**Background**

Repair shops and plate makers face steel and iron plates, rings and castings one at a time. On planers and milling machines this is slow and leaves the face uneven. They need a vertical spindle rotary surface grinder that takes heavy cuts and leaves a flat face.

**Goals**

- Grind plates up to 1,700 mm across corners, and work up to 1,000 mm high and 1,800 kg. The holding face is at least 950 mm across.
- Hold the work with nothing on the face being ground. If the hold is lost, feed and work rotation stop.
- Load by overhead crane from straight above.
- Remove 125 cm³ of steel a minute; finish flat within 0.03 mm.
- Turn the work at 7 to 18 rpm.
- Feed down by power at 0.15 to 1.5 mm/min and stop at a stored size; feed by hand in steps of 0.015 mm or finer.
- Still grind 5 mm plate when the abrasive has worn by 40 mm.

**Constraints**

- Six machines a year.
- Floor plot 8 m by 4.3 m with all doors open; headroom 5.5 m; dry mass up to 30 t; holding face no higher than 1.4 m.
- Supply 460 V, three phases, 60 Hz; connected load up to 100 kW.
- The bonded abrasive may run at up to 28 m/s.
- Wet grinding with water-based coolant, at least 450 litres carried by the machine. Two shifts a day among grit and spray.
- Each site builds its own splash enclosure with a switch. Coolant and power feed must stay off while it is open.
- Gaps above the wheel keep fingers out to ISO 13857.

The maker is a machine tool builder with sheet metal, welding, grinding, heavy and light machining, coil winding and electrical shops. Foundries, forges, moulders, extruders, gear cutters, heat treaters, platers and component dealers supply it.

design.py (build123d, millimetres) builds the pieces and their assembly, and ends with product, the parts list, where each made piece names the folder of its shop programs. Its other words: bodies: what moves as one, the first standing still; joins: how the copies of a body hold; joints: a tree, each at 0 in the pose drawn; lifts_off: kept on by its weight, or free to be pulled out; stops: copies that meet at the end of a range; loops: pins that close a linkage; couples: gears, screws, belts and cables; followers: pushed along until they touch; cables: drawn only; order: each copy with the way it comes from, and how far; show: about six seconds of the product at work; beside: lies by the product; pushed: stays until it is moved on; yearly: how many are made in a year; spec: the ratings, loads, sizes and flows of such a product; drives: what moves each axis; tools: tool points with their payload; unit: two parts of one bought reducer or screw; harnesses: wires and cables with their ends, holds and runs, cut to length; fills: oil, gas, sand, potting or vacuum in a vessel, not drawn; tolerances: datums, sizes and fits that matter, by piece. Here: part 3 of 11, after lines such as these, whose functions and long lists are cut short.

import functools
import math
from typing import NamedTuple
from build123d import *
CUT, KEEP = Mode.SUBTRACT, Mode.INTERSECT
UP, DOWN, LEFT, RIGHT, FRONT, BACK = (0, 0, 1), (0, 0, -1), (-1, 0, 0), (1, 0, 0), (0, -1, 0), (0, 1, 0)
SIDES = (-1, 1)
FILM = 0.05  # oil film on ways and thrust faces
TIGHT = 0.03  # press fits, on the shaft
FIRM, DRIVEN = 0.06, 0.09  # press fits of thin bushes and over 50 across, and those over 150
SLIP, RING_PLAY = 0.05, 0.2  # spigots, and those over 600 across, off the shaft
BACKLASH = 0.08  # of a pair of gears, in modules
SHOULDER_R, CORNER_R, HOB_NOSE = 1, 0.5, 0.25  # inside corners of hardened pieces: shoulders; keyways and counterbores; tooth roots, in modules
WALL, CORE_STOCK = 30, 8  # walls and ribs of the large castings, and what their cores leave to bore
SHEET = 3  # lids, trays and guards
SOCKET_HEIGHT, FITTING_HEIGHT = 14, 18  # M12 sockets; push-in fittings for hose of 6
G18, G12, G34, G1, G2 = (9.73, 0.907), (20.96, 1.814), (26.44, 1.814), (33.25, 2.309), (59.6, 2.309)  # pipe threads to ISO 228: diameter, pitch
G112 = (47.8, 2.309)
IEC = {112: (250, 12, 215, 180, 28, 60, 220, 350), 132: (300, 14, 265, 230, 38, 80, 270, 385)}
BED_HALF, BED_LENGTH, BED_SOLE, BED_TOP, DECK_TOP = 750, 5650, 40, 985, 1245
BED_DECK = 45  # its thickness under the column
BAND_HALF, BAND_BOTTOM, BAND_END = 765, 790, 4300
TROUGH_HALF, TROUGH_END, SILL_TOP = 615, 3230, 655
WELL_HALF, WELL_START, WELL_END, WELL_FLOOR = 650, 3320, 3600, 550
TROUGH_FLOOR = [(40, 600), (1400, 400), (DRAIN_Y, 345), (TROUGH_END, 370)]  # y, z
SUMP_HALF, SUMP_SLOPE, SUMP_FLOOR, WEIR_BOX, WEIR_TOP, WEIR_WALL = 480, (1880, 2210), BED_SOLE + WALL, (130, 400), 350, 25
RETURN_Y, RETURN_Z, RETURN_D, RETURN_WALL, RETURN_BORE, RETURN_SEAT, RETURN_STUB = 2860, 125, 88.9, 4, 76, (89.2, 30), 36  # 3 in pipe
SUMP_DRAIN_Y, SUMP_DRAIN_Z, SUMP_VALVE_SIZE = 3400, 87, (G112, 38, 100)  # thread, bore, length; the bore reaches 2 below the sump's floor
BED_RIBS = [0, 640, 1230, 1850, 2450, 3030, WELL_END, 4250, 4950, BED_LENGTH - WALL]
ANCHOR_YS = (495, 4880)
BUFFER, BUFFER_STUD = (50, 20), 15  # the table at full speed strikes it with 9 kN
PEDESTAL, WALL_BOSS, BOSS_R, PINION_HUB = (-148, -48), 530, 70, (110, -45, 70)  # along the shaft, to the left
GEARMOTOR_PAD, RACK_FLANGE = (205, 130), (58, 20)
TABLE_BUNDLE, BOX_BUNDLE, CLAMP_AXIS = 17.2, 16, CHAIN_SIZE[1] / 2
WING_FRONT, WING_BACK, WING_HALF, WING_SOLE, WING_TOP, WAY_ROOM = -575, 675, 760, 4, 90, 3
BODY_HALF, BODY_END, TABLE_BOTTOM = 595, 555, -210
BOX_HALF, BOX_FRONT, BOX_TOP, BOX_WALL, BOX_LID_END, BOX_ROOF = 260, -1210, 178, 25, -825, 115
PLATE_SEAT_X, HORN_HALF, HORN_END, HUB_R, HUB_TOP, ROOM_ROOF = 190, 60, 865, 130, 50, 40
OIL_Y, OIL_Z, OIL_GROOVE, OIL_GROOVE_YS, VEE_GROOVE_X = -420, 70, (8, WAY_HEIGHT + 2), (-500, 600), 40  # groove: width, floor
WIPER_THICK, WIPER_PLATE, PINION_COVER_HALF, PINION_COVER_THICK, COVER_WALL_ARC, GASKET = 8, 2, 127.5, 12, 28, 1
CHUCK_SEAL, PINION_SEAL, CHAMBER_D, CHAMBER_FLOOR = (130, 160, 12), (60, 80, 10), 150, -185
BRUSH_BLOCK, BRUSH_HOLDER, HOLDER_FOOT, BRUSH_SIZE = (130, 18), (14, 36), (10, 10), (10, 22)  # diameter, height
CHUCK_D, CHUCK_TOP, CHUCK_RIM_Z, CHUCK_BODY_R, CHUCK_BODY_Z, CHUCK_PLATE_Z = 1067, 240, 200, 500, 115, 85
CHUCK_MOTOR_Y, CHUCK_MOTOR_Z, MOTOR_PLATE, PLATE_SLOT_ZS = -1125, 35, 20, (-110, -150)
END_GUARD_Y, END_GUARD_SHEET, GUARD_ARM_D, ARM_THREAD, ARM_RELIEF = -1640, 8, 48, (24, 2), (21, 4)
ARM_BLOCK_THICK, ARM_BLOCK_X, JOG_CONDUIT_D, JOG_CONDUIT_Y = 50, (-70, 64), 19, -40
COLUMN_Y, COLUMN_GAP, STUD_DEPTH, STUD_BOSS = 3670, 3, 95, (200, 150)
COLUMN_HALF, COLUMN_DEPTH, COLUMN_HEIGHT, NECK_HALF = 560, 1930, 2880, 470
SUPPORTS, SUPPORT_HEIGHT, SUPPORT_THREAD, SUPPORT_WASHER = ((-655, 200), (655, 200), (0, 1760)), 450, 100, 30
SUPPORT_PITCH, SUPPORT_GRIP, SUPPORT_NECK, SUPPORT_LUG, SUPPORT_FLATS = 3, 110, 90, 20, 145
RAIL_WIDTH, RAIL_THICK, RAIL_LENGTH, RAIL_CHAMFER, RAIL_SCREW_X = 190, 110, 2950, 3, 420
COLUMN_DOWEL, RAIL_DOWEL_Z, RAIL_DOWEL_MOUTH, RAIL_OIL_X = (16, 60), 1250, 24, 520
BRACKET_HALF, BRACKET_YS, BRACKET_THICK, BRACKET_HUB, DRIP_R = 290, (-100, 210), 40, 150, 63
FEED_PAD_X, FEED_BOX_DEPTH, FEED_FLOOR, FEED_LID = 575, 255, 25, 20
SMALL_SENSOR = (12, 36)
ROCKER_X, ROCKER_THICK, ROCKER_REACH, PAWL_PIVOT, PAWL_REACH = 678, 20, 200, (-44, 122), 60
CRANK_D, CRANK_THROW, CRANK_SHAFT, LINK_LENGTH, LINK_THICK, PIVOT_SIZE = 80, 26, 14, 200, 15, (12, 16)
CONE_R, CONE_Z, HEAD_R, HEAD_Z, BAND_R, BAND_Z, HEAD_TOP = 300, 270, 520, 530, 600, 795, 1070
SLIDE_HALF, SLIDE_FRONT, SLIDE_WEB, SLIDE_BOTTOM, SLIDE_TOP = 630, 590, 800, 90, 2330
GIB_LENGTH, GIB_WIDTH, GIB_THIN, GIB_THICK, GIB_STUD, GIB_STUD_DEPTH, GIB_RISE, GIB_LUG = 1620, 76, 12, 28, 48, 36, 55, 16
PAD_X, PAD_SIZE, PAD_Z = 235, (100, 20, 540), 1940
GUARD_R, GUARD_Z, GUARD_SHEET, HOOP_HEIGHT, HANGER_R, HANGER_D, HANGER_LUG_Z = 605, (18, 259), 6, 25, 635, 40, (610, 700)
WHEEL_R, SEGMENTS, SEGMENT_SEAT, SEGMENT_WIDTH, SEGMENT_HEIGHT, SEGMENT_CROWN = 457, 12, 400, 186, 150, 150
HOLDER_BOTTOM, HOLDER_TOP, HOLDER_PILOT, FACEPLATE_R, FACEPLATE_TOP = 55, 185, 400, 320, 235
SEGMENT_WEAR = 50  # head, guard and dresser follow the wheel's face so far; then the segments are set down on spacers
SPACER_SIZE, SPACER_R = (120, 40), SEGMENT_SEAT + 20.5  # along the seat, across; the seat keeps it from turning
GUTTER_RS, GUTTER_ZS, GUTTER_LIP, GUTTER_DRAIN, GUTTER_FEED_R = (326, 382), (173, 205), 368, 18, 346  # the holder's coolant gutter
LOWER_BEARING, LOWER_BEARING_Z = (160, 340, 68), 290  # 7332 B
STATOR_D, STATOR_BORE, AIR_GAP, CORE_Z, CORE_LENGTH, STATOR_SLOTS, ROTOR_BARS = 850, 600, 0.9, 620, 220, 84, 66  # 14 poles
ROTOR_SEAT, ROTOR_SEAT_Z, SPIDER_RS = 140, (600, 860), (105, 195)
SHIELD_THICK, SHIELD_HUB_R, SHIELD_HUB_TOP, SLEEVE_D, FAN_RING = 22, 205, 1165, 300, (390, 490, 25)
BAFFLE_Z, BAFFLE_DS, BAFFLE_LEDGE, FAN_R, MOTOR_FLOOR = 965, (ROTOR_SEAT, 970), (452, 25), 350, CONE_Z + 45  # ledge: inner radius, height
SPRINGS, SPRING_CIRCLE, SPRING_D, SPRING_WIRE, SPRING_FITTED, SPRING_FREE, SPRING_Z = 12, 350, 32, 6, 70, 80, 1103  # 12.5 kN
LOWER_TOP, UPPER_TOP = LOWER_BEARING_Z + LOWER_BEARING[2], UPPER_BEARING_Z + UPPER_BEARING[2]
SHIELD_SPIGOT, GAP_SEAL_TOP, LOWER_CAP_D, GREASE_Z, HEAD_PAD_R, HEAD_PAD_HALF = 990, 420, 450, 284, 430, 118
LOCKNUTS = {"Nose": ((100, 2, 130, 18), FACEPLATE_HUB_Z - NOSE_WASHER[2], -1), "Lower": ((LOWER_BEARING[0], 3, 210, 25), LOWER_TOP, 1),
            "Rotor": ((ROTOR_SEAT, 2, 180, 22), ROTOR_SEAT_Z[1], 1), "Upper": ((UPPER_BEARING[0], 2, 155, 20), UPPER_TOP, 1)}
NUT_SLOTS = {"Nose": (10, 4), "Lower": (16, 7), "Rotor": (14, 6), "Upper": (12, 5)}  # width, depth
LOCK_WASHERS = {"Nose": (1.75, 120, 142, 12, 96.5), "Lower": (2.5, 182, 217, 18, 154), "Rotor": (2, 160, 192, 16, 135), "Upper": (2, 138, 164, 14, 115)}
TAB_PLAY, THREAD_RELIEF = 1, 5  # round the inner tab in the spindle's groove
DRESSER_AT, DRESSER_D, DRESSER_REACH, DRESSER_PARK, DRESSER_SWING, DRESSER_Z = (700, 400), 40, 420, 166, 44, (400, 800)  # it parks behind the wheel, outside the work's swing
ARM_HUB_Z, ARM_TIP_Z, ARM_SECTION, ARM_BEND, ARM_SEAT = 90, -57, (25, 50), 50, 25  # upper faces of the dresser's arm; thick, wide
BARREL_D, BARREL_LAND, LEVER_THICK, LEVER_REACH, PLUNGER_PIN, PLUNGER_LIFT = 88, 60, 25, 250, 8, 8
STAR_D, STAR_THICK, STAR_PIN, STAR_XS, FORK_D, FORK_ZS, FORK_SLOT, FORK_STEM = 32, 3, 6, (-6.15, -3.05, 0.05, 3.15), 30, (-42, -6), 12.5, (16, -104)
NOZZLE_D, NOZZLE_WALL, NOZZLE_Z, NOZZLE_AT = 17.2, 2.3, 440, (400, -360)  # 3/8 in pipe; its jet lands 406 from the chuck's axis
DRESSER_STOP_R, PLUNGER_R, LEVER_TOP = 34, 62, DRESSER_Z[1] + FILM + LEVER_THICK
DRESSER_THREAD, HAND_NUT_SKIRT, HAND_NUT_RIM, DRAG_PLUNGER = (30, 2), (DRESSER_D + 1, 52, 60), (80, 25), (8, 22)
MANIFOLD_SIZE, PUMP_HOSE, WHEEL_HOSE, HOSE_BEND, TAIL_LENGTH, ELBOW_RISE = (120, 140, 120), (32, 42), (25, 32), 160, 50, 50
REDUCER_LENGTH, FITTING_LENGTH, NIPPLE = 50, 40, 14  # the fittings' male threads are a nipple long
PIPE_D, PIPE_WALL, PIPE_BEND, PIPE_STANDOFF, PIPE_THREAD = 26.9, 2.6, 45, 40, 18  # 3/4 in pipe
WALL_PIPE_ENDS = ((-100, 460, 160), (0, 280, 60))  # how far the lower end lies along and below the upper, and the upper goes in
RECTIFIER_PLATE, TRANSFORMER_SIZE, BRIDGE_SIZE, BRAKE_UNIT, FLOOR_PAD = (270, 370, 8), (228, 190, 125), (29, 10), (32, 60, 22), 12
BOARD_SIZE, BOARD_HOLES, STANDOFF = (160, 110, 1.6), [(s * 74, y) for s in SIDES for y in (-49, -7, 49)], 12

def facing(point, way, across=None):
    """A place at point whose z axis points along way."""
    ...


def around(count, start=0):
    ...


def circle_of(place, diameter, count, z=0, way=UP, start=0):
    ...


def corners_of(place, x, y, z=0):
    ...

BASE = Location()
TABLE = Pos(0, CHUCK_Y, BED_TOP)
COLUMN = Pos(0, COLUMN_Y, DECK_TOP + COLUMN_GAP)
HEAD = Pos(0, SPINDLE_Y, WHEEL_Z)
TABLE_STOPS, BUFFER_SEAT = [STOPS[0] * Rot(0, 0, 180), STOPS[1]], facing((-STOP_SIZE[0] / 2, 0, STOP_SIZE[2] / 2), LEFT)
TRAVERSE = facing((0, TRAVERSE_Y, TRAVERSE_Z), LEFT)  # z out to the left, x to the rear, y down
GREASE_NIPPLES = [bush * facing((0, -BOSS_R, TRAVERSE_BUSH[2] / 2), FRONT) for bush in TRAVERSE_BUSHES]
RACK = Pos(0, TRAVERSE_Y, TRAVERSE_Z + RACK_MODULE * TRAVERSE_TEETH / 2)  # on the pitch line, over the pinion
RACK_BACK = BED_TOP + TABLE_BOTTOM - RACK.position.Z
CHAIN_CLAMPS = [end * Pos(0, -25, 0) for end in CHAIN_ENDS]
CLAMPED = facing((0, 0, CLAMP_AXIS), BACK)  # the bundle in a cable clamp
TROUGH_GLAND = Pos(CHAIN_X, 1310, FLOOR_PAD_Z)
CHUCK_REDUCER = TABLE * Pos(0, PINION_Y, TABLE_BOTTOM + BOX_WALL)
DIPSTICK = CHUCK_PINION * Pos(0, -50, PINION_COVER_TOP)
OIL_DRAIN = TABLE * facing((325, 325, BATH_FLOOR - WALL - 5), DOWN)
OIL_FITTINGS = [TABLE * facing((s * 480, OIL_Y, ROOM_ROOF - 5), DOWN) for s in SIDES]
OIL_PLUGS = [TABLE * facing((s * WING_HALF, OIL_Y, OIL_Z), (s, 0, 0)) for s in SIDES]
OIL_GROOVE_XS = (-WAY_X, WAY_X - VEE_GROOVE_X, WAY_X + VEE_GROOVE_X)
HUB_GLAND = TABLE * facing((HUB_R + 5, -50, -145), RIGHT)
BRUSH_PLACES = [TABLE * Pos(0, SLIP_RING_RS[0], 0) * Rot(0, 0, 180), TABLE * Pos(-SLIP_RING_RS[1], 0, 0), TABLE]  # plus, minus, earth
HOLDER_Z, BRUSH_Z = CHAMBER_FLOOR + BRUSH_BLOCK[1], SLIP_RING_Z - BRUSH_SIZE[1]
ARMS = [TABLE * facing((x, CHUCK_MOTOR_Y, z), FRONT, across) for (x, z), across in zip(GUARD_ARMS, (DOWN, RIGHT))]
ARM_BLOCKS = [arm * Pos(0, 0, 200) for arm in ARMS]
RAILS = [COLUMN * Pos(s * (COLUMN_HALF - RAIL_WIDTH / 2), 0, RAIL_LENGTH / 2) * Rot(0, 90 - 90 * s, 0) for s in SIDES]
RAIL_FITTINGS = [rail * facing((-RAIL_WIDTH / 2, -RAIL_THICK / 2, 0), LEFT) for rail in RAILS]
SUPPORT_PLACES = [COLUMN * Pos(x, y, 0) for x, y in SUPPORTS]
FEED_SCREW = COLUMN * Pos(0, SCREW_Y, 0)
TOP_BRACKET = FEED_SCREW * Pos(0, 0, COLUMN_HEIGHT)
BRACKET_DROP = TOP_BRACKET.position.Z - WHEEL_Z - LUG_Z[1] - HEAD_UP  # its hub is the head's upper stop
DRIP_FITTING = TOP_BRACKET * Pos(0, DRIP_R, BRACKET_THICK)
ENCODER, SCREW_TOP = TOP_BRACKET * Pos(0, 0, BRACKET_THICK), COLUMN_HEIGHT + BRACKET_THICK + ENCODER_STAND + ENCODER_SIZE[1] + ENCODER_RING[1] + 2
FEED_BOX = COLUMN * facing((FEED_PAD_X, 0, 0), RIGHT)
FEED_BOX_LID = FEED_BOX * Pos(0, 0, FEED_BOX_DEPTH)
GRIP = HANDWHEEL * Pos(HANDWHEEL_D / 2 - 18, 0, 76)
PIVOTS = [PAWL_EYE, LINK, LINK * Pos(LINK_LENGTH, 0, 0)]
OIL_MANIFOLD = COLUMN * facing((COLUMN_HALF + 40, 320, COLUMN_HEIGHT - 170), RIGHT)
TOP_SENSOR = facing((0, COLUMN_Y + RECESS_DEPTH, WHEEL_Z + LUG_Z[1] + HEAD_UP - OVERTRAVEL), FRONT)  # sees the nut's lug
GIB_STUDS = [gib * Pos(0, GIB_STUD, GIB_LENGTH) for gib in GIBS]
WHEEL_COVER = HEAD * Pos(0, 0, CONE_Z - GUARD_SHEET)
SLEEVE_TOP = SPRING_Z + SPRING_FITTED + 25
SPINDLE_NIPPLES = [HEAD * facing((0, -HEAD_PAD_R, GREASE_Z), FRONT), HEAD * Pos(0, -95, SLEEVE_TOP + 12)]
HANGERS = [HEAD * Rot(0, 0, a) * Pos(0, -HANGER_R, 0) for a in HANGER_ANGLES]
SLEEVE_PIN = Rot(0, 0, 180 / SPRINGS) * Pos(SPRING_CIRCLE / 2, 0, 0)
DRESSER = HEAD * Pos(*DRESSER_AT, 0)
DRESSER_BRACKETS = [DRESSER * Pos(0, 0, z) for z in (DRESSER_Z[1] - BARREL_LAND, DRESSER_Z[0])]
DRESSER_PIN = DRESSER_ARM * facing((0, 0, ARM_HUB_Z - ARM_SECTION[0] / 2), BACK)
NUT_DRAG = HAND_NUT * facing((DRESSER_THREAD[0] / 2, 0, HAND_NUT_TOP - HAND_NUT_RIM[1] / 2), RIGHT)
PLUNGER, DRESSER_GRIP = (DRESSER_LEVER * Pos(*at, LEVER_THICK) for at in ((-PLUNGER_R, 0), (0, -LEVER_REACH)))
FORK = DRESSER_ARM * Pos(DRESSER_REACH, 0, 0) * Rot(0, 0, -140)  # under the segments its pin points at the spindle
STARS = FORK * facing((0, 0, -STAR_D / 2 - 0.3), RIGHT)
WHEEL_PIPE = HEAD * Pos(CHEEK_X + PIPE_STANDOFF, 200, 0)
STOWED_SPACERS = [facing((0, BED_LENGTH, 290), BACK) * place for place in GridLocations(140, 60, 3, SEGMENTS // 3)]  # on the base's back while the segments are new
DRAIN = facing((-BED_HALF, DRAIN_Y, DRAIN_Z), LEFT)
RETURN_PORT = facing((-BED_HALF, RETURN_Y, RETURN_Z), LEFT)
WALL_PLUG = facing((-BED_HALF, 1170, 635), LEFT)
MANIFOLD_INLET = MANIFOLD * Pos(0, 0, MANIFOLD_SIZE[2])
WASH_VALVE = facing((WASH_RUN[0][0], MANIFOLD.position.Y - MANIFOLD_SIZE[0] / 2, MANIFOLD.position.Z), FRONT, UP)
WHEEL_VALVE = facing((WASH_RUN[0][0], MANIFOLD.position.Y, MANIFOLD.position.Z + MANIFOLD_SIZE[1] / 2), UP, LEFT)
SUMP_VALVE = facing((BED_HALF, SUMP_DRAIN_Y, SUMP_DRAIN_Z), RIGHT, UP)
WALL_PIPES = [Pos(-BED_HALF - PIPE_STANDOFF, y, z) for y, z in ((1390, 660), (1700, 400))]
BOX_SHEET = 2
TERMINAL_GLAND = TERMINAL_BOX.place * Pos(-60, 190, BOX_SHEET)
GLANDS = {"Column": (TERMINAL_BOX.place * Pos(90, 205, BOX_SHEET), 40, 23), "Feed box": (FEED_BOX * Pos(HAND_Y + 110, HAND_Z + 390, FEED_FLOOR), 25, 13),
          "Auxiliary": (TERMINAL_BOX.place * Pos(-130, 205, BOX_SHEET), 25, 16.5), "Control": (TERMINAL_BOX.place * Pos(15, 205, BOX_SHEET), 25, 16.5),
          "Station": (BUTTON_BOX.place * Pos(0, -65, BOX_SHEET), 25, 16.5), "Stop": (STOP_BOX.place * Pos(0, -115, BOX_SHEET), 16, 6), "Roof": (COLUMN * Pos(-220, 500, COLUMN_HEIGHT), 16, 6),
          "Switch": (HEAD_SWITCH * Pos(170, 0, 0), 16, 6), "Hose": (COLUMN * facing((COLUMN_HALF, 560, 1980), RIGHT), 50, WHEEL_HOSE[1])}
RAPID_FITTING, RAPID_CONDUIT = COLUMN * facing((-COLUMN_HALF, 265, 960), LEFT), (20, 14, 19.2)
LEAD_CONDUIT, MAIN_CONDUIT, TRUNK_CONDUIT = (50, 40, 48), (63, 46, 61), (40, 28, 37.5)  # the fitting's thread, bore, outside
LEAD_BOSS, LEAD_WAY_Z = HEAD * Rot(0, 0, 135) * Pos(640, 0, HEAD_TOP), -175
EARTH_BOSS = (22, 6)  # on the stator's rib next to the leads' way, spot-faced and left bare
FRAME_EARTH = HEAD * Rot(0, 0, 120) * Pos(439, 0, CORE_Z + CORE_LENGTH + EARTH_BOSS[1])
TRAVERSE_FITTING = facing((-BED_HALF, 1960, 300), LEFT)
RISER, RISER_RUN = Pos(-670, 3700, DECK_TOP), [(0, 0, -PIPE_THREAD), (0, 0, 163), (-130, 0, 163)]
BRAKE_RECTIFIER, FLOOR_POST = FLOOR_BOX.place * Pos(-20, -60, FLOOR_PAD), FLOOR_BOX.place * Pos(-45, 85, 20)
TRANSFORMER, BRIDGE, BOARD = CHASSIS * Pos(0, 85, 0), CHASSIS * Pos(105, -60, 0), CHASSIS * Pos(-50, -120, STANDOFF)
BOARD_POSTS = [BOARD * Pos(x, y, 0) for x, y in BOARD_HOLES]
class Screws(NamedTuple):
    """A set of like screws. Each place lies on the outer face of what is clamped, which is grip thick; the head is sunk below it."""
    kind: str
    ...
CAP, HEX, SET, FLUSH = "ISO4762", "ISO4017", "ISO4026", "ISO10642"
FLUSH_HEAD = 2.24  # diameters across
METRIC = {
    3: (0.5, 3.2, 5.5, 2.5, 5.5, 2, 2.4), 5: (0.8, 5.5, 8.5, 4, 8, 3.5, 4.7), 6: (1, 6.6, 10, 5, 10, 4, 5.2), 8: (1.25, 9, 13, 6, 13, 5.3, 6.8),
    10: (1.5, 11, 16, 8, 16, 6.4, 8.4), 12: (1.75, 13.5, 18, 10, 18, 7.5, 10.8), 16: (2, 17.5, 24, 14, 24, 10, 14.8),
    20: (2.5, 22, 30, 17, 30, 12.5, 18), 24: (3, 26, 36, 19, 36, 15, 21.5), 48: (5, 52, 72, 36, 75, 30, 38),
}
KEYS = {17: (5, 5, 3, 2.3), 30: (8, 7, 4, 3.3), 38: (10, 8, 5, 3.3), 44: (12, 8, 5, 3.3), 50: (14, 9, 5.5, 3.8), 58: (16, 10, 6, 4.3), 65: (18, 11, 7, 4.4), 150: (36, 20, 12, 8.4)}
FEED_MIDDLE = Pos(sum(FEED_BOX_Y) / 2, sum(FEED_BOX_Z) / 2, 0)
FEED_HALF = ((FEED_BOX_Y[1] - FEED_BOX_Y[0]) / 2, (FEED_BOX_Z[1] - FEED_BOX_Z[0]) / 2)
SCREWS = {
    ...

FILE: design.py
    "Bridge screw": Screws(CAP, 5, 16, BRIDGE_SIZE[1], [BRIDGE * Pos(0, 0, BRIDGE_SIZE[1])]),
    "Board screw": Screws(CAP, 3, 6, BOARD_SIZE[2], [post * Pos(0, 0, BOARD_SIZE[2]) for post in BOARD_POSTS]),
    "Brake rectifier screw": Screws(CAP, 5, 10, SHEET, [BRAKE_RECTIFIER * Pos(s * (BRAKE_UNIT[0] / 2 + 6), 0, SHEET) for s in SIDES]),
    "Wheel cover screw": Screws(CAP, 8, 20, GUARD_SHEET, circle_of(WHEEL_COVER, 540, 6, 0, DOWN)),
    "Spacer screw": Screws(CAP, 12, 40, SEGMENT_WEAR, [spacer * Pos(0, 0, SEGMENT_WEAR) for spacer in STOWED_SPACERS], 28),
    "Frame earth screw": Screws(HEX, 8, 16, 0, [FRAME_EARTH]),
}


class Holes(NamedTuple):
    """Like holes that take no screw. Each place lies at a mouth and points out of it; with a pitch they are tapped."""
    places: list
    depth: float
    d: float
    pitch: float = 0


DOWEL, DIAMOND_LAND, DIAMOND_PLAY, REDUCER_DOWEL_AT = (10, 40), 2, 0.02, (135, 120)
STATOR_DOWEL_CIRCLE, STATOR_NOTCH = STATOR_D + 4, DOWEL[0] + 0.3  # two ribs each grip a dowel, which stands into a notch of the core and takes the motor's torque
OIL_GALLERY = 8.8  # the tap drill of its port
CHUCK_PLUG = TABLE * Pos(0, 0, CHUCK_TOP)
# Ports, passages, dowel holes and lifting threads
HOLES = {
    "stud": Holes([place * Pos(0, 0, -COLUMN_GAP) for place in SUPPORT_PLACES], STUD_DEPTH, 48, METRIC[48][0]),
    "drain": Holes([DRAIN], 220, 50),
    "drain port": Holes([DRAIN], 32, *G2),
    "sump": Holes([SUMP_VALVE], BED_HALF - SUMP_HALF + 5, SUMP_VALVE_SIZE[1]),
    "sump port": Holes([SUMP_VALVE], NIPPLE + 10, *G112),
    "wall plug": Holes([WALL_PLUG], WALL, *G12),
    "buffer": Holes([TABLE_STOPS[0] * BUFFER_SEAT], BUFFER_STUD + 5, 10, METRIC[10][0]),
    "grease way": Holes(GREASE_NIPPLES, BOSS_R - 25, 5),
    "grease port": Holes(GREASE_NIPPLES, 12, 10, 1),
    "wall conduit": Holes([place * facing((PIPE_STANDOFF, y, z), LEFT) for place, (run, drop, _) in zip(WALL_PIPES, WALL_PIPE_ENDS) for y, z in ((0, 0), (run, -drop))], WALL + 5, 30),
    "trough conduit": Holes([WALL_PIPES[0] * facing((PIPE_STANDOFF, 0, 0), LEFT)], WALL_PIPE_ENDS[0][2], 30),
    "main gland": Holes([TROUGH_GLAND, TERMINAL_GLAND], 70, 32, 1.5),
    "oil hose": Holes([facing((-BED_HALF, 4480, 1120), LEFT)], WALL + 5, 12),
    "rack dowel": Holes([RACK * facing((x, y, RACK_BACK - RACK_FLANGE[1]), DOWN) for x, y in ((-43, -1150), (43, -90))], DOWEL[1] + 4, DOWEL[0]),
    "reducer dowel": Holes([CHUCK_REDUCER * facing((s * REDUCER_DOWEL_AT[0], s * REDUCER_DOWEL_AT[1], -BOX_WALL), DOWN, (*REDUCER_DOWEL_AT, 0)) for s in SIDES], DOWEL[1] + 4, DOWEL[0]),
    "table eye": Holes(corners_of(TABLE, 440, 480, WING_TOP), 38, 20, METRIC[20][0]),
    "wing thread": Holes([TABLE * facing((s * WING_HALF, WING_FRONT + 85, OIL_Z), (s, 0, 0)) for s in SIDES], 20, 12, METRIC[12][0]),
    "oil gallery": Holes(OIL_PLUGS, WING_HALF - OIL_FITTINGS[1].position.X + 5, OIL_GALLERY),
    "oil plug": Holes(OIL_PLUGS, 14, *G18),
    "oil riser": Holes(OIL_FITTINGS, OIL_Z - ROOM_ROOF + 5, 6),
    "oil port": Holes(OIL_FITTINGS, 12, *G18),
    "oil outlet": Holes([TABLE * facing((x, OIL_Y, OIL_GROOVE[1]), DOWN) for x in OIL_GROOVE_XS], OIL_Z - OIL_GROOVE[1], 5),
    "oil drain": Holes([OIL_DRAIN], WALL + 5, *G12),
    "dipstick": Holes([DIPSTICK], PINION_COVER_THICK, *G12),
    "hub cable": Holes([HUB_GLAND], 100, 12),
    "hub gland": Holes([HUB_GLAND], 14, 16, 1.5),
    "chamber drain": Holes(circle_of(TABLE, CHAMBER_D - 12, 2, TABLE_BOTTOM, DOWN), CHAMBER_FLOOR - TABLE_BOTTOM, 10),  # beside the rack: what passes the seal drips into the trough
    "brush holder": Holes([place * Pos(0, 0, HOLDER_Z) for place in BRUSH_PLACES], HOLDER_FOOT[1] + 1, HOLDER_FOOT[0]),
    "chuck eye": Holes([CHUCK_PLUG], 48, 24, METRIC[24][0]),
    "guard arm": Holes(ARMS, MOTOR_PLATE, *ARM_THREAD),
    "jog conduit": Holes([ARM_BLOCKS[0] * facing((ARM_BLOCK_X[1], JOG_CONDUIT_Y, 0), RIGHT)], ARM_BLOCK_X[1] - ARM_BLOCK_X[0], JOG_CONDUIT_D),
    "inlet": Holes([MANIFOLD_INLET], 50, 25),
    "inlet port": Holes([MANIFOLD_INLET], 23, *G1),
    "wash outlet": Holes([WASH_VALVE], MANIFOLD_SIZE[0] / 2, 24),
    "wash port": Holes([WASH_VALVE], 23, *G1),

    "wheel outlet": Holes([WHEEL_VALVE], MANIFOLD_SIZE[1] / 2, 20),
    "wheel port": Holes([WHEEL_VALVE], 20, *G34),
    "lead fitting": Holes([LEAD_BOSS], 25, LEAD_CONDUIT[0], 1.5),
    "support": Holes([place * facing((0, 0, 0), DOWN) for place in SUPPORT_PLACES], SUPPORT_GRIP + 10, SUPPORT_THREAD, SUPPORT_PITCH),
    **{name: Holes([rail * facing((RAIL_SCREW_X - COLUMN_HALF + RAIL_WIDTH / 2, y, s * RAIL_DOWEL_Z), FRONT) for rail in RAILS for s in SIDES], depth, COLUMN_DOWEL[0])
       for name, y, depth in (("seat dowel", 0, COLUMN_DOWEL[1] / 2 + 4), ("rail dowel", -RAIL_THICK, RAIL_THICK))},
    "bracket dowel": Holes([TOP_BRACKET * Pos(s * 255, 55, BRACKET_THICK) for s in SIDES], COLUMN_DOWEL[1] + 4, COLUMN_DOWEL[0]),
    "rail eye": Holes([RAILS[1] * facing((0, -RAIL_THICK / 2, s * RAIL_LENGTH / 2), (0, 0, s)) for s in SIDES], 40, 20, METRIC[20][0]),
    "rail port": Holes(RAIL_FITTINGS[1:], 12, *G18),
    "rail inlet": Holes([RAIL_FITTINGS[1] * Pos(0, 0, -12)], RAIL_WIDTH / 2 - 10, OIL_GALLERY),
    "rail gallery": Holes([RAIL_FITTINGS[1] * facing((0, 0, -RAIL_WIDTH), DOWN)], RAIL_WIDTH / 2, 10),
    "rail outlet": Holes([COLUMN * facing((RAIL_OIL_X, 0, RAIL_LENGTH / 2), BACK)], RAIL_THICK, 6),
    "drip port": Holes([DRIP_FITTING], 12, *G18),
    "drip": Holes([DRIP_FITTING * Pos(0, 0, -12)], BRACKET_THICK, OIL_GALLERY),
    "drip mouth": Holes([TOP_BRACKET * facing((0, DRIP_R, -BRACKET_DROP), DOWN)], BRACKET_DROP - 10, 8),
    "column hose": Holes([*(COLUMN * facing((s * 285, 0, RAIL_LENGTH / 2), FRONT) for s in SIDES), COLUMN * Pos(0, 460, COLUMN_HEIGHT), COLUMN * facing((-COLUMN_HALF, 1340, 100), LEFT)], 2 * WALL + 5, 12),
    "manifold hoses": Holes([OIL_MANIFOLD * Pos(s * 32.5, 0, 0) for s in SIDES], 75, 24),
    **{f"{name.lower()} gland": Holes([place], WALL + 5 + (BAND_HALF - BED_HALF) * (name == "Station"), d, 1.5) for name, (place, d, _) in GLANDS.items()},
    "feed cables": Holes([GLANDS["Feed box"][0] * Pos(0, 0, -FEED_FLOOR)], 50, 32),
    "rapid fitting": Holes([RAPID_FITTING], WALL + 5, RAPID_CONDUIT[0], 1.5),
    "top sensor": Holes([TOP_SENSOR], 50, SMALL_SENSOR[0], 1),
    "box dowel": Holes([FEED_BOX * FEED_MIDDLE * Pos(s * (FEED_HALF[0] - 54), -s * (FEED_HALF[1] - 94), FEED_FLOOR) for s in SIDES], DOWEL[1] + 4, DOWEL[0]),
    "lid dowel": Holes([FEED_BOX_LID * FEED_MIDDLE * Pos(s * (FEED_HALF[0] - 13), s * 200, FEED_LID) for s in SIDES], DOWEL[1] + 4, DOWEL[0]),
    "lid eye": Holes([FEED_BOX_LID * FEED_MIDDLE * facing((0, FEED_HALF[1], FEED_LID / 2), BACK)], 24, 10, METRIC[10][0]),
    "pivot": Holes(PIVOTS, ROCKER_THICK, 10, METRIC[10][0]),
    "grip": Holes([GRIP], 22, 10, METRIC[10][0]),
    "screw eye": Holes([FEED_SCREW * Pos(0, 0, SCREW_TOP)], 36, 16, METRIC[16][0]),
    "gib stud": Holes(GIB_STUDS, GIB_STUD_DEPTH, 12, METRIC[12][0]),
    "hanger": Holes([hanger * Pos(0, 0, HANGER_LUG_Z[1]) for hanger in HANGERS], HANGER_LUG_Z[1] - HANGER_LUG_Z[0], HANGER_D + 0.2),
    "head eye": Holes([HEAD * Pos(s * PAD_X, SLIDE_WEB + 25, SLIDE_TOP) for s in SIDES], 60, 30, 3.5),
    "spindle eye": Holes([HEAD * Pos(0, 0, UPPER_TOP + LOCKNUTS["Upper"][0][3] + LOCK_WASHERS["Upper"][0] + THREAD_RELIEF)], 48, 24, METRIC[24][0]),
    "spring": Holes(circle_of(HEAD, SPRING_CIRCLE, SPRINGS, SHIELD_HUB_TOP), SHIELD_HUB_TOP - SPRING_Z, SPRING_D + 1),
    "stator dowel": Holes(circle_of(HEAD, STATOR_DOWEL_CIRCLE, 2, CORE_Z + CORE_LENGTH), DOWEL[1] + 4, DOWEL[0]),
    "spider vent": Holes(circle_of(HEAD, 300, 6, sum(ROTOR_SEAT_Z) / 2 + 20, UP, 30), 40, 60),
    "holder drain": Holes(circle_of(HEAD, 2 * GUTTER_RS[1] - GUTTER_DRAIN - 2, SEGMENTS, HOLDER_BOTTOM, DOWN), GUTTER_ZS[0] - HOLDER_BOTTOM, GUTTER_DRAIN),
    "spacer": Holes(circle_of(HEAD, 2 * SPACER_R, SEGMENTS, HOLDER_TOP), HOLDER_TOP - SEGMENT_HEIGHT, 12, METRIC[12][0]),
    "motor drain": Holes(circle_of(HEAD, 540, 2, CONE_Z, DOWN, 45), MOTOR_FLOOR - CONE_Z, 16),
    "sleeve pin": Holes([HEAD * SLEEVE_PIN * Pos(0, 0, SHIELD_HUB_TOP)], 30, 12),
    "sleeve guide": Holes([HEAD * SLEEVE_PIN * Pos(0, 0, SLEEVE_TOP)], 25, 12.2),
    "nipple seat": Holes([SPINDLE_NIPPLES[0] * Pos(0, 0, 8)], 8, 20),
    "earth seat": Holes([FRAME_EARTH * Pos(0, 0, 4)], 4, EARTH_BOSS[0] + 2),
    "spindle nipple": Holes(SPINDLE_NIPPLES, 12, 10, 1),
    "head grease way": Holes([SPINDLE_NIPPLES[0] * Pos(0, 0, -12)], HEAD_PAD_R - LOWER_BEARING[1] / 2, 9),
    "cap grease way": Holes([HEAD * facing((0, -LOWER_BEARING[1] / 2, GREASE_Z), FRONT)], 22, 6),
    "traverse fitting": Holes([TRAVERSE_FITTING], WALL + 5, RAPID_CONDUIT[0], 1.5),
    "pump riser": Holes([RISER], BED_DECK, PIPE_D, G34[1]),
    "standoff": Holes([post * Pos(0, 0, -STANDOFF) for post in BOARD_POSTS], RECTIFIER_PLATE[2], 3, METRIC[3][0]),
    "nozzle": Holes([WHEEL_PIPE * facing((PIPE_D / 2, 0, NOZZLE_Z), RIGHT)], PIPE_D / 2, NOZZLE_D + 0.3),
    "dresser stop": Holes([DRESSER * Pos(0, DRESSER_STOP_R, DRESSER_Z[1])], 20, 10),
    "dresser park": Holes([DRESSER * Pos(-PLUNGER_R, 0, DRESSER_Z[1])], 12, PLUNGER_PIN + 0.2),
    "dresser nipple": Holes([bracket * facing((BARREL_D / 2, 0, BARREL_LAND / 2), RIGHT) for bracket in DRESSER_BRACKETS], (BARREL_D - DRESSER_D) / 2 + 1, 10, 1),
    "arm pin": Holes([DRESSER_PIN * Pos(0, 0, ARM_SECTION[1] / 2)], ARM_SECTION[1], 8),
    "nut drag": Holes([NUT_DRAG * Pos(0, 0, (HAND_NUT_RIM[0] - DRESSER_THREAD[0]) / 2)], (HAND_NUT_RIM[0] - DRESSER_THREAD[0]) / 2 + 1, DRAG_PLUNGER[0], METRIC[DRAG_PLUNGER[0]][0]),
    "arm seat": Holes([DRESSER * Pos(0, 0, ARM_HUB_Z)], ARM_SECTION[0], ARM_SEAT),
    "fork": Holes([FORK * Pos(0, 0, ARM_TIP_Z)], ARM_SECTION[0], FORK_STEM[0] + 0.5),
    "star pin": Holes([STARS * Pos(0, 0, FORK_D / 2)], FORK_D, STAR_PIN),
    "plunger": Holes([PLUNGER], LEVER_THICK, 16, 1.5),
    "dresser grip": Holes([DRESSER_GRIP], LEVER_THICK, 10, METRIC[10][0]),
}


# Features that many pieces share. Each works on the part that is being built.

def block(xs, ys, zs, mode=Mode.ADD, at=BASE):
    spans = [sorted(span) for span in (xs, ys, zs)]
    with Locations(at * Pos(*(low for low, _ in spans))):
        Box(*(high - low for low, high in spans), align=Align.MIN, mode=mode)


def both(half):
    return -half, half


def barrel(d, z0, z1, mode=Mode.ADD, at=BASE):
    places = at if isinstance(at, list) else [at]
    with Locations(*(place * Pos(0, 0, (z0 + z1) / 2) for place in places)):
        Cylinder(d / 2, abs(z1 - z0), mode=mode)


def outline(points):
    """A face through (u, v) or (u, v, corner radius)."""
    with BuildSketch(mode=Mode.PRIVATE) as sketch:
        Polygon(*(p[:2] for p in points), align=None)
        for p in points:
            if len(p) > 2:
                fillet(sketch.vertices().sort_by_distance((*p[:2], 0))[0], p[2])
    return sketch.face()


def mirrored(points):
    """The right half of an outline, and its mirror image."""
    return [*points, *((-p[0], *p[1:]) for p in reversed(points))]


def sided(side, points):
    return [(side * p[0], *p[1:]) for p in points]


def prism(axis, section, start, end, mode=Mode.ADD, at=BASE):
    """Extrudes a section along X (drawn in y, z), Y (in x, z) or Z (in x, y), at one place or several."""
    plane, way = {"X": (Plane.YZ, RIGHT), "Y": (Plane.XZ, BACK), "Z": (Plane.XY, UP)}[axis]
    face = Pos(Vector(way) * start) * plane.location * (outline(section) if isinstance(section, list) else section)
    solid = extrude(face, end - start, dir=way, mode=Mode.PRIVATE)
    return add([place * solid for place in (at if isinstance(at, list) else [at])], mode=mode)


def turned(points, mode=Mode.ADD, at=BASE):
    """Revolves a half section (r, z) about z, at one place or several."""
    solid = revolve(Plane.XZ * outline(points), Axis.Z, mode=Mode.PRIVATE)
    return add([place * solid for place in (at if isinstance(at, list) else [at])], mode=mode)


def stepped(start, *steps, lead=1):
    """A shaft from z = start through steps of (diameter, z of its end), with a lead-in at both ends."""
    points, z = [], start
    for d, end in steps:
        points += [(d / 2, z), (d / 2, end)]
        z = end
    (first, _), (last, _) = points[0], points[-1]
    turned([(0, start), (first - lead, start), (first, start + lead), *points[1:-1], (last, z - lead), (last - lead, z), (0, z)])


def shoulder_fillet(d, z, way):
    """Rounds the foot of a shaft that leaves its shoulder at z, upward or downward."""
    r, reach = d / 2, 2 * SHOULDER_R
    turned([(r - 1, z - way), (r + reach, z - way), (r + reach, z), (r, z, SHOULDER_R), (r, z + way * reach), (r - 1, z + way * reach)])


def cornered(point, radius):
    return (*point, radius) if radius else point


def rim_at(part, z):
    """The outer edge of a shaft's shoulder."""
    return part.edges().filter_by(GeomType.CIRCLE).filter_by_position(Axis.Z, z - 0.1, z + 0.1).sort_by(SortBy.RADIUS)[-1]


def bevelled(us, vs, size):
    (u0, u1), (v0, v1) = us, vs
    return [(u0 + size, v0), (u1 - size, v0), (u1, v0 + size), (u1, v1 - size), (u1 - size, v1), (u0 + size, v1), (u0, v1 - size), (u0, v0 + size)]


def rounded(us, vs, radius):
    return [(us[0], vs[0], radius), (us[1], vs[0], radius), (us[1], vs[1], radius), (us[0], vs[1], radius)]


def oval(length, width):
    with BuildSketch(mode=Mode.PRIVATE) as sketch:
        SlotOverall(length, width)
    return sketch.face()


def polygon(across_flats, sides=6, turn=0):
    with BuildSketch(mode=Mode.PRIVATE) as sketch:
        RegularPolygon(across_flats / 2, sides, major_radius=False, rotation=turn)
    return sketch.face()


def folded(points, thick, radius=None):
    """The section of a sheet whose middle runs through points, bent to an inside radius of one thickness unless given."""
    radius = radius or thick
    spots = [Vector(*p) for p in points]
    ways = [(b - a).normalized() for a, b in zip(spots, spots[1:])]
    faces = {side: [] for side in SIDES}
    for spot, before, after in zip(spots, [ways[0], *ways], [*ways, ways[-1]]):
        mitre = Vector(UP).cross(before + after) / (1 + before.dot(after))
        turn = before.cross(after).Z
        for side, face in faces.items():
            p = spot + mitre * side * thick / 2
            face.append((p.X, p.Y) if abs(turn) < 1e-9 else (p.X, p.Y, radius if turn * side > 0 else radius + thick))
    return faces[-1] + faces[1][::-1]


def bent_line(points, radius):
    with BuildLine(mode=Mode.PRIVATE) as path:
        FilletPolyline(*points, radius=radius)
    return path.wire()


def pipe(points, d, wall, radius):
    with BuildSketch(Plane(points[0], z_dir=Vector(points[1]) - Vector(points[0])), mode=Mode.PRIVATE) as ring:
        Circle(d / 2)
        Circle(d / 2 - wall, mode=CUT)
    sweep(ring.sketch.faces(), bent_line(points, radius))


def gear(module, teeth):
    """Involute teeth of 20 degrees, with the roots that a hob's rounded tip leaves; one tooth points along x."""
    pitch_r, angle, nose = module * teeth / 2, math.radians(20), HOB_NOSE * module
    base, tip, depth = pitch_r * math.cos(angle), pitch_r + module, 1.25 * module - nose
    land = (math.pi + BACKLASH) * module / 4 - depth * math.tan(angle) - nose / math.cos(angle)

    def fillet_point(slope):
        reach, roll = depth / math.sin(slope) + nose, (depth / math.tan(slope) - land) / pitch_r
        x, y = pitch_r - reach * math.sin(slope), reach * math.cos(slope)
        return math.hypot(x, y), math.pi / teeth - math.atan2(y, x) + roll

    def flank_point(r):
        roll = math.acos(base / r)
        return r, (math.pi - BACKLASH) / 2 / teeth + math.tan(angle) - angle - math.tan(roll) + roll

    root = [fillet_point(math.radians(slope)) for slope in (90, 55, 38, 28, 20)]
    flank = [root[-1], *(flank_point(root[-1][0] + (tip - root[-1][0]) * share) for share in (0.1, 0.3, 0.6, 1))]

    def points(curve, tooth, side):
        return [Vector(r, 0).rotate(Axis.Z, 360 * tooth / teeth + side * math.degrees(half)) for r, half in curve]

    edges = []
    for k in range(teeth):
        edges += [Edge.make_spline(points(curve, k, side)) for curve in (root, flank) for side in SIDES]
        edges += [Edge.make_line(points(flank, k, -1)[-1], points(flank, k, 1)[-1]), Edge.make_line(points(root, k, 1)[0], points(root, k + 1, -1)[0])]
    return Face(Wire(edges))


def key_size(d):
    return next(size for most, size in KEYS.items() if d <= most)


def key_place(d, z):
    """The middle of a key seat's floor, on the +x side of a shaft along z."""
    return facing((d / 2 - key_size(d)[2], 0, z), RIGHT, UP)


def key_seat(d, z, length, mode=CUT, at=BASE, corner=0):
    width, height, _, _ = key_size(d)
    with BuildPart(mode=Mode.PRIVATE) as seat:
        prism("Z", oval(length, width), 0, height)
        if corner:
            fillet(seat.edges().group_by(Axis.Z)[0], corner)
    add(at * key_place(d, z) * seat.part, mode=mode)


def keyed_bore(d, z0, z1, at=BASE, corner=0):
    width, _, _, depth = key_size(d)
    barrel(d, z0, z1, CUT, at)
    prism("Z", [(0, width / 2), (0, -width / 2), *(cornered((d / 2 + depth, y), corner) for y in both(width / 2))], z0, z1, CUT, at)


def own_places(place, name):
    return [place.inverse() * spot for spot in (SCREWS | HOLES)[name].places]


def drill(place, *names, corner=0):
    """Clearance holes and counterbores for these screws, in the piece that stands at place."""
    for name in names:
        screws, spots = SCREWS[name], own_places(place, name)
        barrel(METRIC[screws.d][1], 0, -screws.grip, CUT, spots)
        if screws.sunk:
            r = METRIC[screws.d][2] / 2 + 1
            turned([(0, -screws.sunk), cornered((r, -screws.sunk), corner), (r, 0), (0, 0)], CUT, spots)
        if screws.kind == FLUSH:
            r, shank = FLUSH_HEAD * screws.d / 2, METRIC[screws.d][1] / 2
            turned([(0, -screws.grip - 1), (shank, -screws.grip - 1), (shank, shank - r), (r + 1, 1), (0, 1)], CUT, spots)


def thread_span(name):
    screws = SCREWS[name]
    return 10 if screws.kind == SET else -screws.grip, -screws.sunk - screws.length - 3 * METRIC[screws.d][0]


def bored(*bores):
    """Each has its mouth, diameter and depth."""
    add([mouth * Pos(0, 0, -depth) * Solid.make_cylinder(d / 2, depth) for mouth, d, depth in bores], mode=CUT)


def tap(place, *names):
    spans = zip(names, map(thread_span, names))
    bored(*((spot * Pos(0, 0, top), SCREWS[name].d, top - floor) for name, (top, floor) in spans for spot in own_places(place, name)))


def pierce(place, *names):
    """These sets of holes, in the piece that stands at place."""
    bored(*((mouth, HOLES[name].d, HOLES[name].depth) for name in names for mouth in own_places(place, name)))


def journal(d, z0, z1, mode=Mode.ADD, at=BASE):
    """The turning part of a bought unit inside its case, or the room for it."""
    play = 0.1 * (mode == CUT)
    barrel(d + play, z0, z1, mode, at)
    barrel(d + 16 + play, (z0 + z1) / 2 - 8 - play / 2, (z0 + z1) / 2 + 8 + play / 2, mode, at)


# Standard parts.

@functools.cache
def make_screw(kind, d, length):
    _, _, head, socket, flats, height, _ = METRIC[d]
    with BuildPart() as part:
        turned([(0, -length), (d / 2 - 0.6, -length), (d / 2, 0.6 - length), (d / 2, 0), (0, 0)])
        if kind == CAP:
            turned([(0, 0), (head / 2, 0), (head / 2, 0.9 * d), (head / 2 - 0.1 * d, d), (0, d)])
            prism("Z", polygon(socket), 0.45 * d, d, CUT)
        elif kind == HEX:
            prism("Z", polygon(flats), 0, height)
            turned([(flats / 2, height), (flats, height), (flats, height - 0.4 * flats)], CUT)
        elif kind == SET:
            prism("Z", polygon(d / 2), -0.4 * d, 0, CUT)
        elif kind == FLUSH:
            turned([(0, -FLUSH_HEAD * d / 2), (FLUSH_HEAD * d / 2, 0), (0, 0)])
            prism("Z", polygon(socket - 1), -0.4 * d, 0, CUT)
    return part.part


@functools.cache
def make_nut(d):
    flats, height = METRIC[d][4], METRIC[d][6]
    with BuildPart() as part:
        prism("Z", polygon(flats), 0, height)
        turned([(d / 2, 0), (flats / 2, 0), (0.6 * flats, 0.08 * flats), (0.6 * flats, height - 0.08 * flats), (flats / 2, height), (d / 2, height)], KEEP)
    return part.part


@functools.cache
def make_ring(bore, outside, length):
    """A bush, a spring's envelope, a coil or a ring of a bearing."""
    with BuildPart() as part:
        barrel(outside, 0, length)
        barrel(bore, 0, length, CUT)
    return part.part


def make_bush(inside, outside, length, tight=TIGHT, lead=1):
    with BuildPart() as part:
        add(make_ring(inside, outside + tight, length))
        chamfer(part.edges().filter_by(GeomType.CIRCLE), lead)
    return part.part


def make_inner_ring(bore, outside, width):
    return make_ring(bore, bore + 0.32 * (outside - bore), width)


def make_outer_ring(bore, outside, width):
    return make_ring(bore + 0.32 * (outside - bore) + 0.6, outside, width)


def ball_row(bore, outside, width, play=0):
    # The half section of a bearing's inner ring, with its row of balls as one ring
    r, ball = (bore + 0.32 * (outside - bore)) / 2 + play, 0.25 * width + play
    return [(bore / 2, 0), (r, 0), (r, width / 2 - ball), (r + 2 * ball, width / 2 - ball, 0.9 * ball), (r + 2 * ball, width / 2 + ball, 0.9 * ball), (r, width / 2 + ball), (r, width), (bore / 2, width)]


def make_angular_inner_ring(bore, outside, width):
    with BuildPart() as part:
        turned(ball_row(bore, outside, width))
    return part.part


def make_angular_outer_ring(bore, outside, width):
    with BuildPart() as part:
        add(make_ring(bore, outside, width))
        turned(ball_row(bore, outside, width, FILM), CUT)
    return part.part


def make_thrust_washer(bore, outside, height, room=0):
    return make_ring(bore + room, outside, (height - FILM) / 2)


def make_locknut(name):
    (d, _, outside, width), (slot, depth), face = LOCKNUTS[name][0], NUT_SLOTS[name], LOCK_WASHERS[name][1]
    with BuildPart() as part:
        turned([(d / 2, 0), (face / 2, 0), (outside / 2, (outside - face) / 2 * math.tan(math.radians(30))), (outside / 2, width), (d / 2, width)])
        for turn in around(4):
            block((outside / 2 - depth, outside), both(slot / 2), (0, width), CUT, turn)
    return part.part


def make_lock_washer(name):
    """The inner tab lies in the spindle's groove, and one of the outer tabs is bent into a slot of the nut."""
    (d, _, outside, _), (slot, depth), (thick, ring, over, tab, across) = LOCKNUTS[name][0], NUT_SLOTS[name], LOCK_WASHERS[name]
    root, tip, floor, half = ring / 2, over / 2, outside / 2 - depth, slot / 2 - 0.25
    rise, top = (tip - root) * math.tan(math.radians(25)), thick + tip - floor
    with BuildPart() as part:
        add(make_ring(d, ring, thick))
        block((across - d / 2, d / 2 + 1), both(tab / 2), (0, thick))
        prism("Y", [(root - 2, 0), (root, 0), (tip, rise), (tip, rise + thick), (root, thick), (root - 2, thick)], *both(half), at=around(19)[1:])
        prism("Y", [(root - 2, 0), (floor + thick, 0), (floor + thick, top), (floor, top), (floor, thick), (root - 2, thick)], *both(half))
    return part.part


def make_shoulder_screw():
    """ISO 7379; the shoulder stands on z = 0."""
    d, length = PIVOT_SIZE
    with BuildPart() as part:
        stepped(-16, (10, 0), (d - SLIP, length), (18, length + 9), lead=0.6)
        prism("Z", polygon(6), length + 4, length + 9, CUT)
    return part.part


def make_key(d, length):
    width, height, _, _ = key_size(d)
    with BuildPart() as part:
        prism("Z", oval(length, width), 0, height)
        chamfer(part.edges().filter_by(Plane.XY), 0.4)
    return part.part


def make_pin(d, length):
    with BuildPart() as part:
        stepped(0, (d, length), lead=0.5)
    return part.part


def make_diamond_pin():
    """Its tip is relieved toward its round fellow, which lies along x, so that it only stops the reducer turning."""
    d, length = DOWEL
    tip = length - BOX_WALL + 1
    with BuildPart() as part:
        stepped(0, (d - DIAMOND_PLAY, tip), (d, length), lead=0.5)
        for side in SIDES:
            land, ridge, clear = side * DIAMOND_LAND / 2, side * (d / 2 - 1), side * d
            prism("Z", [(land, d / 2), (ridge, 0), (land, -d / 2), (clear, -d / 2), (clear, d / 2)], 0, tip, CUT)
    return part.part


def make_lip_seal(shaft, outside, width):
    """DIN 3760; its open side is at z = width."""
    r, rim = shaft / 2, (outside + FIRM) / 2
    with BuildPart() as part:
        turned([(r + 1, 0), (rim, 0), (rim, width), (rim - 2, width), (rim - 2, 2), (r + 3, 2), (r + 3, width - 1), (r + 1, width - 1), (r, width - 2), (r, width - 3), (r + 1, width - 5)])
    return part.part


def make_o_ring(inside, cord):
    with BuildPart() as part:
        Torus((inside + cord) / 2, cord / 2)
    return part.part


def make_grease_nipple():
    with BuildPart() as part:
        turned([(0, -6), (5, -6), (5, 0), (3.5, 4), (2.5, 8), (3.25, 10), (2, 12), (0, 12)])
        prism("Z", polygon(11), 0, 4)
    return part.part


def make_plug(d, length, collar=0):
    """A screw plug with a hexagon socket, taper-threaded or with a sealing collar."""
    with BuildPart() as part:
        stepped(-length, (d, 0), *[(d + 5, collar)] * bool(collar), lead=0.5)
        prism("Z", polygon(round(d / 2)), collar - 5, collar, CUT)
    return part.part


def make_push_in_fitting():
    with BuildPart() as part:
        stepped(-7, (G18[0], 0), (12, FITTING_HEIGHT), lead=0.5)
        prism("Z", polygon(13), 0, 8)
        barrel(4, -7, FITTING_HEIGHT, CUT)
    return part.part


def make_gland(d, cable):
    """A cable gland with a thread of d x 1.5, tightened on its cable."""
    flats, top = d + 4, d / 2 + 16
    with BuildPart() as part:
        turned([(0, -d / 4 - 4), (d / 2, -d / 4 - 4), (d / 2, 7), (flats / 2 - 0.5, 7), (flats / 2 - 0.5, top, 4), (0, top)])
        for zs in ((0, 4), (7, top - 6)):
            prism("Z", polygon(flats), *zs)
        barrel(cable, -d, top, CUT)
    return part.part


def make_conduit_fitting(d, passage, outside, pipe_d=0):
    """Its nut grips a flexible conduit; it has a male thread of d x 1.5, or screws over a pipe."""
    with BuildPart() as part:
        stepped(-NIPPLE, (pipe_d + 8 if pipe_d else d, 0), (outside + 8, FITTING_LENGTH))
        for zs in ((0, 7), (12, FITTING_LENGTH - 8)):
            prism("Z", polygon(outside + 9), *zs)
        barrel(min(passage + 2, d - 4), -NIPPLE, 10, CUT)
        barrel(outside, 10, FITTING_LENGTH, CUT)
        if pipe_d:
            barrel(pipe_d, -NIPPLE, 0, CUT)
    return part.part


def make_thin_nut(d, flats, height):
    with BuildPart() as part:
        prism("Z", polygon(flats), -height, 0)
        barrel(d, -height, 0, CUT)
    return part.part


def make_cable_clamp(bundle):
    """Two half shells, drawn as one"""
    with BuildPart() as part:
        prism("Z", rounded(both(27), both(15), 4), 0, 2 * CLAMP_AXIS)
        barrel(bundle, -15, 15, CUT, CLAMPED)
        drill(CHAIN_CLAMPS[1], "Tray clamp screw")
    return part.part


def motor_gland(frame, box_turn):
    """The mouth of the gland on a motor's terminal box."""
    _, thick, *_, body, _ = IEC[frame]
    return Rot(0, 0, box_turn) * facing((body / 2 + 14, -80, -thick - 125), FRONT)


def make_motor(frame, box_turn):
    """The case of a finned flange motor; the flange's seat is z = 0, and the shaft points to +z."""
    flange, thick, circle, spigot, shaft, _, body, length = IEC[frame]
    r, neck, cowl = body / 2, thick + 50, length - 120
    with BuildPart() as part:
        turned([(0, 4), (spigot / 2, 4), (spigot / 2, 0), (flange / 2, 0), (flange / 2, -thick), (r - 28, -thick), (r - 28, -neck), (r - 16, -neck),
                (r - 16, -cowl), (r, -cowl), (r, -length, 30), (0, -length)])
        prism("Y", [(r - 20, -neck), (r - 1, -neck - 10), (r - 1, -cowl), (r - 20, -cowl)], -2, 2, at=around(24, 7.5))
        prism("X", rounded(both(60), (-neck - 135, -neck - 15), 10), r - 40, r + 32, at=Rot(0, 0, box_turn))
        prism("Z", polygon(22), -20, 0, at=motor_gland(frame, box_turn))
        grille = [hole for hole in GridLocations(20, 20, 9, 9) if hole.position.length < r - 42]
        prism("Z", polygon(14, 4, 45), -length, 8 - length, CUT, grille)
        barrel(14.5, 0, -thick, CUT, circle_of(BASE, circle, 4, start=45))
        journal(shaft + 2, -cowl, 4, CUT)
    return part.part


def make_motor_shaft(frame):
    *_, shaft, reach, _, length = IEC[frame]
    with BuildPart() as part:
        journal(shaft + 2, 124 - length, 0)
        stepped(-2, (shaft, reach))
        key_seat(shaft, reach / 2 + 2, reach - 16, Mode.ADD)
    return part.part


def make_enclosure(box, *mounts, entries=(), sockets=()):
    """Sheet steel, with a post for each screw of the lid. entries: place and diameter of each gland's hole; sockets: places of M12 sockets."""
    x, y = box.width / 2, box.height / 2
    with BuildPart() as part:
        prism("Z", rounded(both(x), both(y), 6), 0, box.depth)
        prism("Z", rounded(both(x - BOX_SHEET), both(y - BOX_SHEET), 4), BOX_SHEET, box.depth, CUT)
        prism("Z", rounded(both(10), both(10), 5), box.depth - 20, box.depth, at=corners_of(BASE, x - 11, y - 11))
        for place, d in entries:
            barrel(d, *both(BOX_SHEET), CUT, box.place.inverse() * place)
        for place in sockets:
            turned([(0, 0), (9, 0), (9, 3), (6, 3), (6, SOCKET_HEIGHT), (0, SOCKET_HEIGHT)], at=box.place.inverse() * place)
        drill(box.place, *mounts)
        tap(box.place, "Box lid screw")
    return part.part


def button_terminals(box):
    """The mouth of the terminal row to which a station's buttons come wired, in its lid."""
    return facing((0, box.height / 2 - 30, -62), FRONT)


def make_enclosure_lid(box, buttons=()):
    """buttons: x, y and diameter of each push button that the station comes with."""
    with BuildPart() as part:
        prism("Z", rounded(both(box.width / 2 + 3), both(box.height / 2 + 3), 9), -12, BOX_SHEET)
        prism("Z", rounded(both(box.width / 2 + 1), both(box.height / 2 + 1), 7), -12, 0, CUT)
        for x, y, d in buttons:
            turned([(0, -40), (14, -40), (14, 12), (d / 2, 12), (d / 2, 22, 3), (0, 22)], at=Pos(x, y, 0))
        if buttons:
            block(both(max(30, box.width / 6)), (-8, 62), (-18, 0), at=button_terminals(box))
        drill(box.place * Pos(0, 0, box.depth), "Box lid screw")
    return part.part


# Base and table traverse.

def trough_section(floor, grow=0):
    return mirrored([(TROUGH_HALF - 35 + grow, floor, 45), (TROUGH_HALF + grow, BED_TOP - 115), (TROUGH_HALF + grow, DECK_TOP)])


def trough_room(grow=0):
    with BuildPart(mode=Mode.PRIVATE) as room:
        prism("Y", trough_section(200, grow), 0, TROUGH_END + grow)
        floor = [(y + grow * ((y == TROUGH_END) - (y == TROUGH_FLOOR[0][0])), z - grow) for y, z in TROUGH_FLOOR]
        prism("X", [*floor, (floor[-1][0], DECK_TOP), (floor[0][0], DECK_TOP)], -BED_HALF, BED_HALF, KEEP)
        brink, foot, back = SUMP_SLOPE[0] - 1.4 * grow, SUMP_SLOPE[1] - 0.4 * grow, WELL_END + grow
        low, roof = SUMP_FLOOR - grow, WELL_FLOOR - 60 + grow
        prism("X", [(brink, roof), (brink, low + foot - brink), (foot, low), (back, low, 20 + grow), (back, roof)], *both(SUMP_HALF + grow))
    return room.part

def base_cores():
    """The rooms between the ribs, which are open to the floor."""
    inner = BED_HALF - WALL
    with BuildPart(mode=Mode.PRIVATE) as cores:
        for start, end in zip(BED_RIBS, BED_RIBS[1:]):
            top = DECK_TOP - BED_DECK if start >= WELL_END else BED_TOP - 65
            corner = 390 if end == BED_RIBS[-1] else 20
            prism("Z", mirrored([(inner, start + WALL, 20), (inner, end, corner)]), BED_SOLE + 45, top)
            prism("Z", mirrored([(inner - 90, start + WALL + 30, 60), (inner - 90, end - 40, max(corner - 40, 60))]), 0, BED_SOLE + 45)
        add(trough_room(WALL), mode=CUT)
        block(both(WELL_HALF + WALL), (TROUGH_END, WELL_END + WALL), (WELL_FLOOR - 60, DECK_TOP), CUT)
        block(both(100), (0, 130), (0, 230), CUT)
        for side in SIDES:
            for y in ANCHOR_YS:
                block((side * (inner - 100), side * BED_HALF), (y - 100, y + 100), (0, 345), CUT)
        barrel(STUD_BOSS[0], -STUD_BOSS[1], 0, CUT, SUPPORT_PLACES)
        barrel(150, TROUGH_HALF - 60, BED_HALF, CUT, TRAVERSE)
        barrel(120, -200, 0, CUT, DRAIN)
        barrel(RETURN_BORE + 2 * WALL, SUMP_HALF - BED_HALF, 0, CUT, RETURN_PORT)
        barrel(SUMP_VALVE_SIZE[1] + 2 * WALL, SUMP_HALF - BED_HALF, 0, CUT, SUMP_VALVE)
    return cores.part
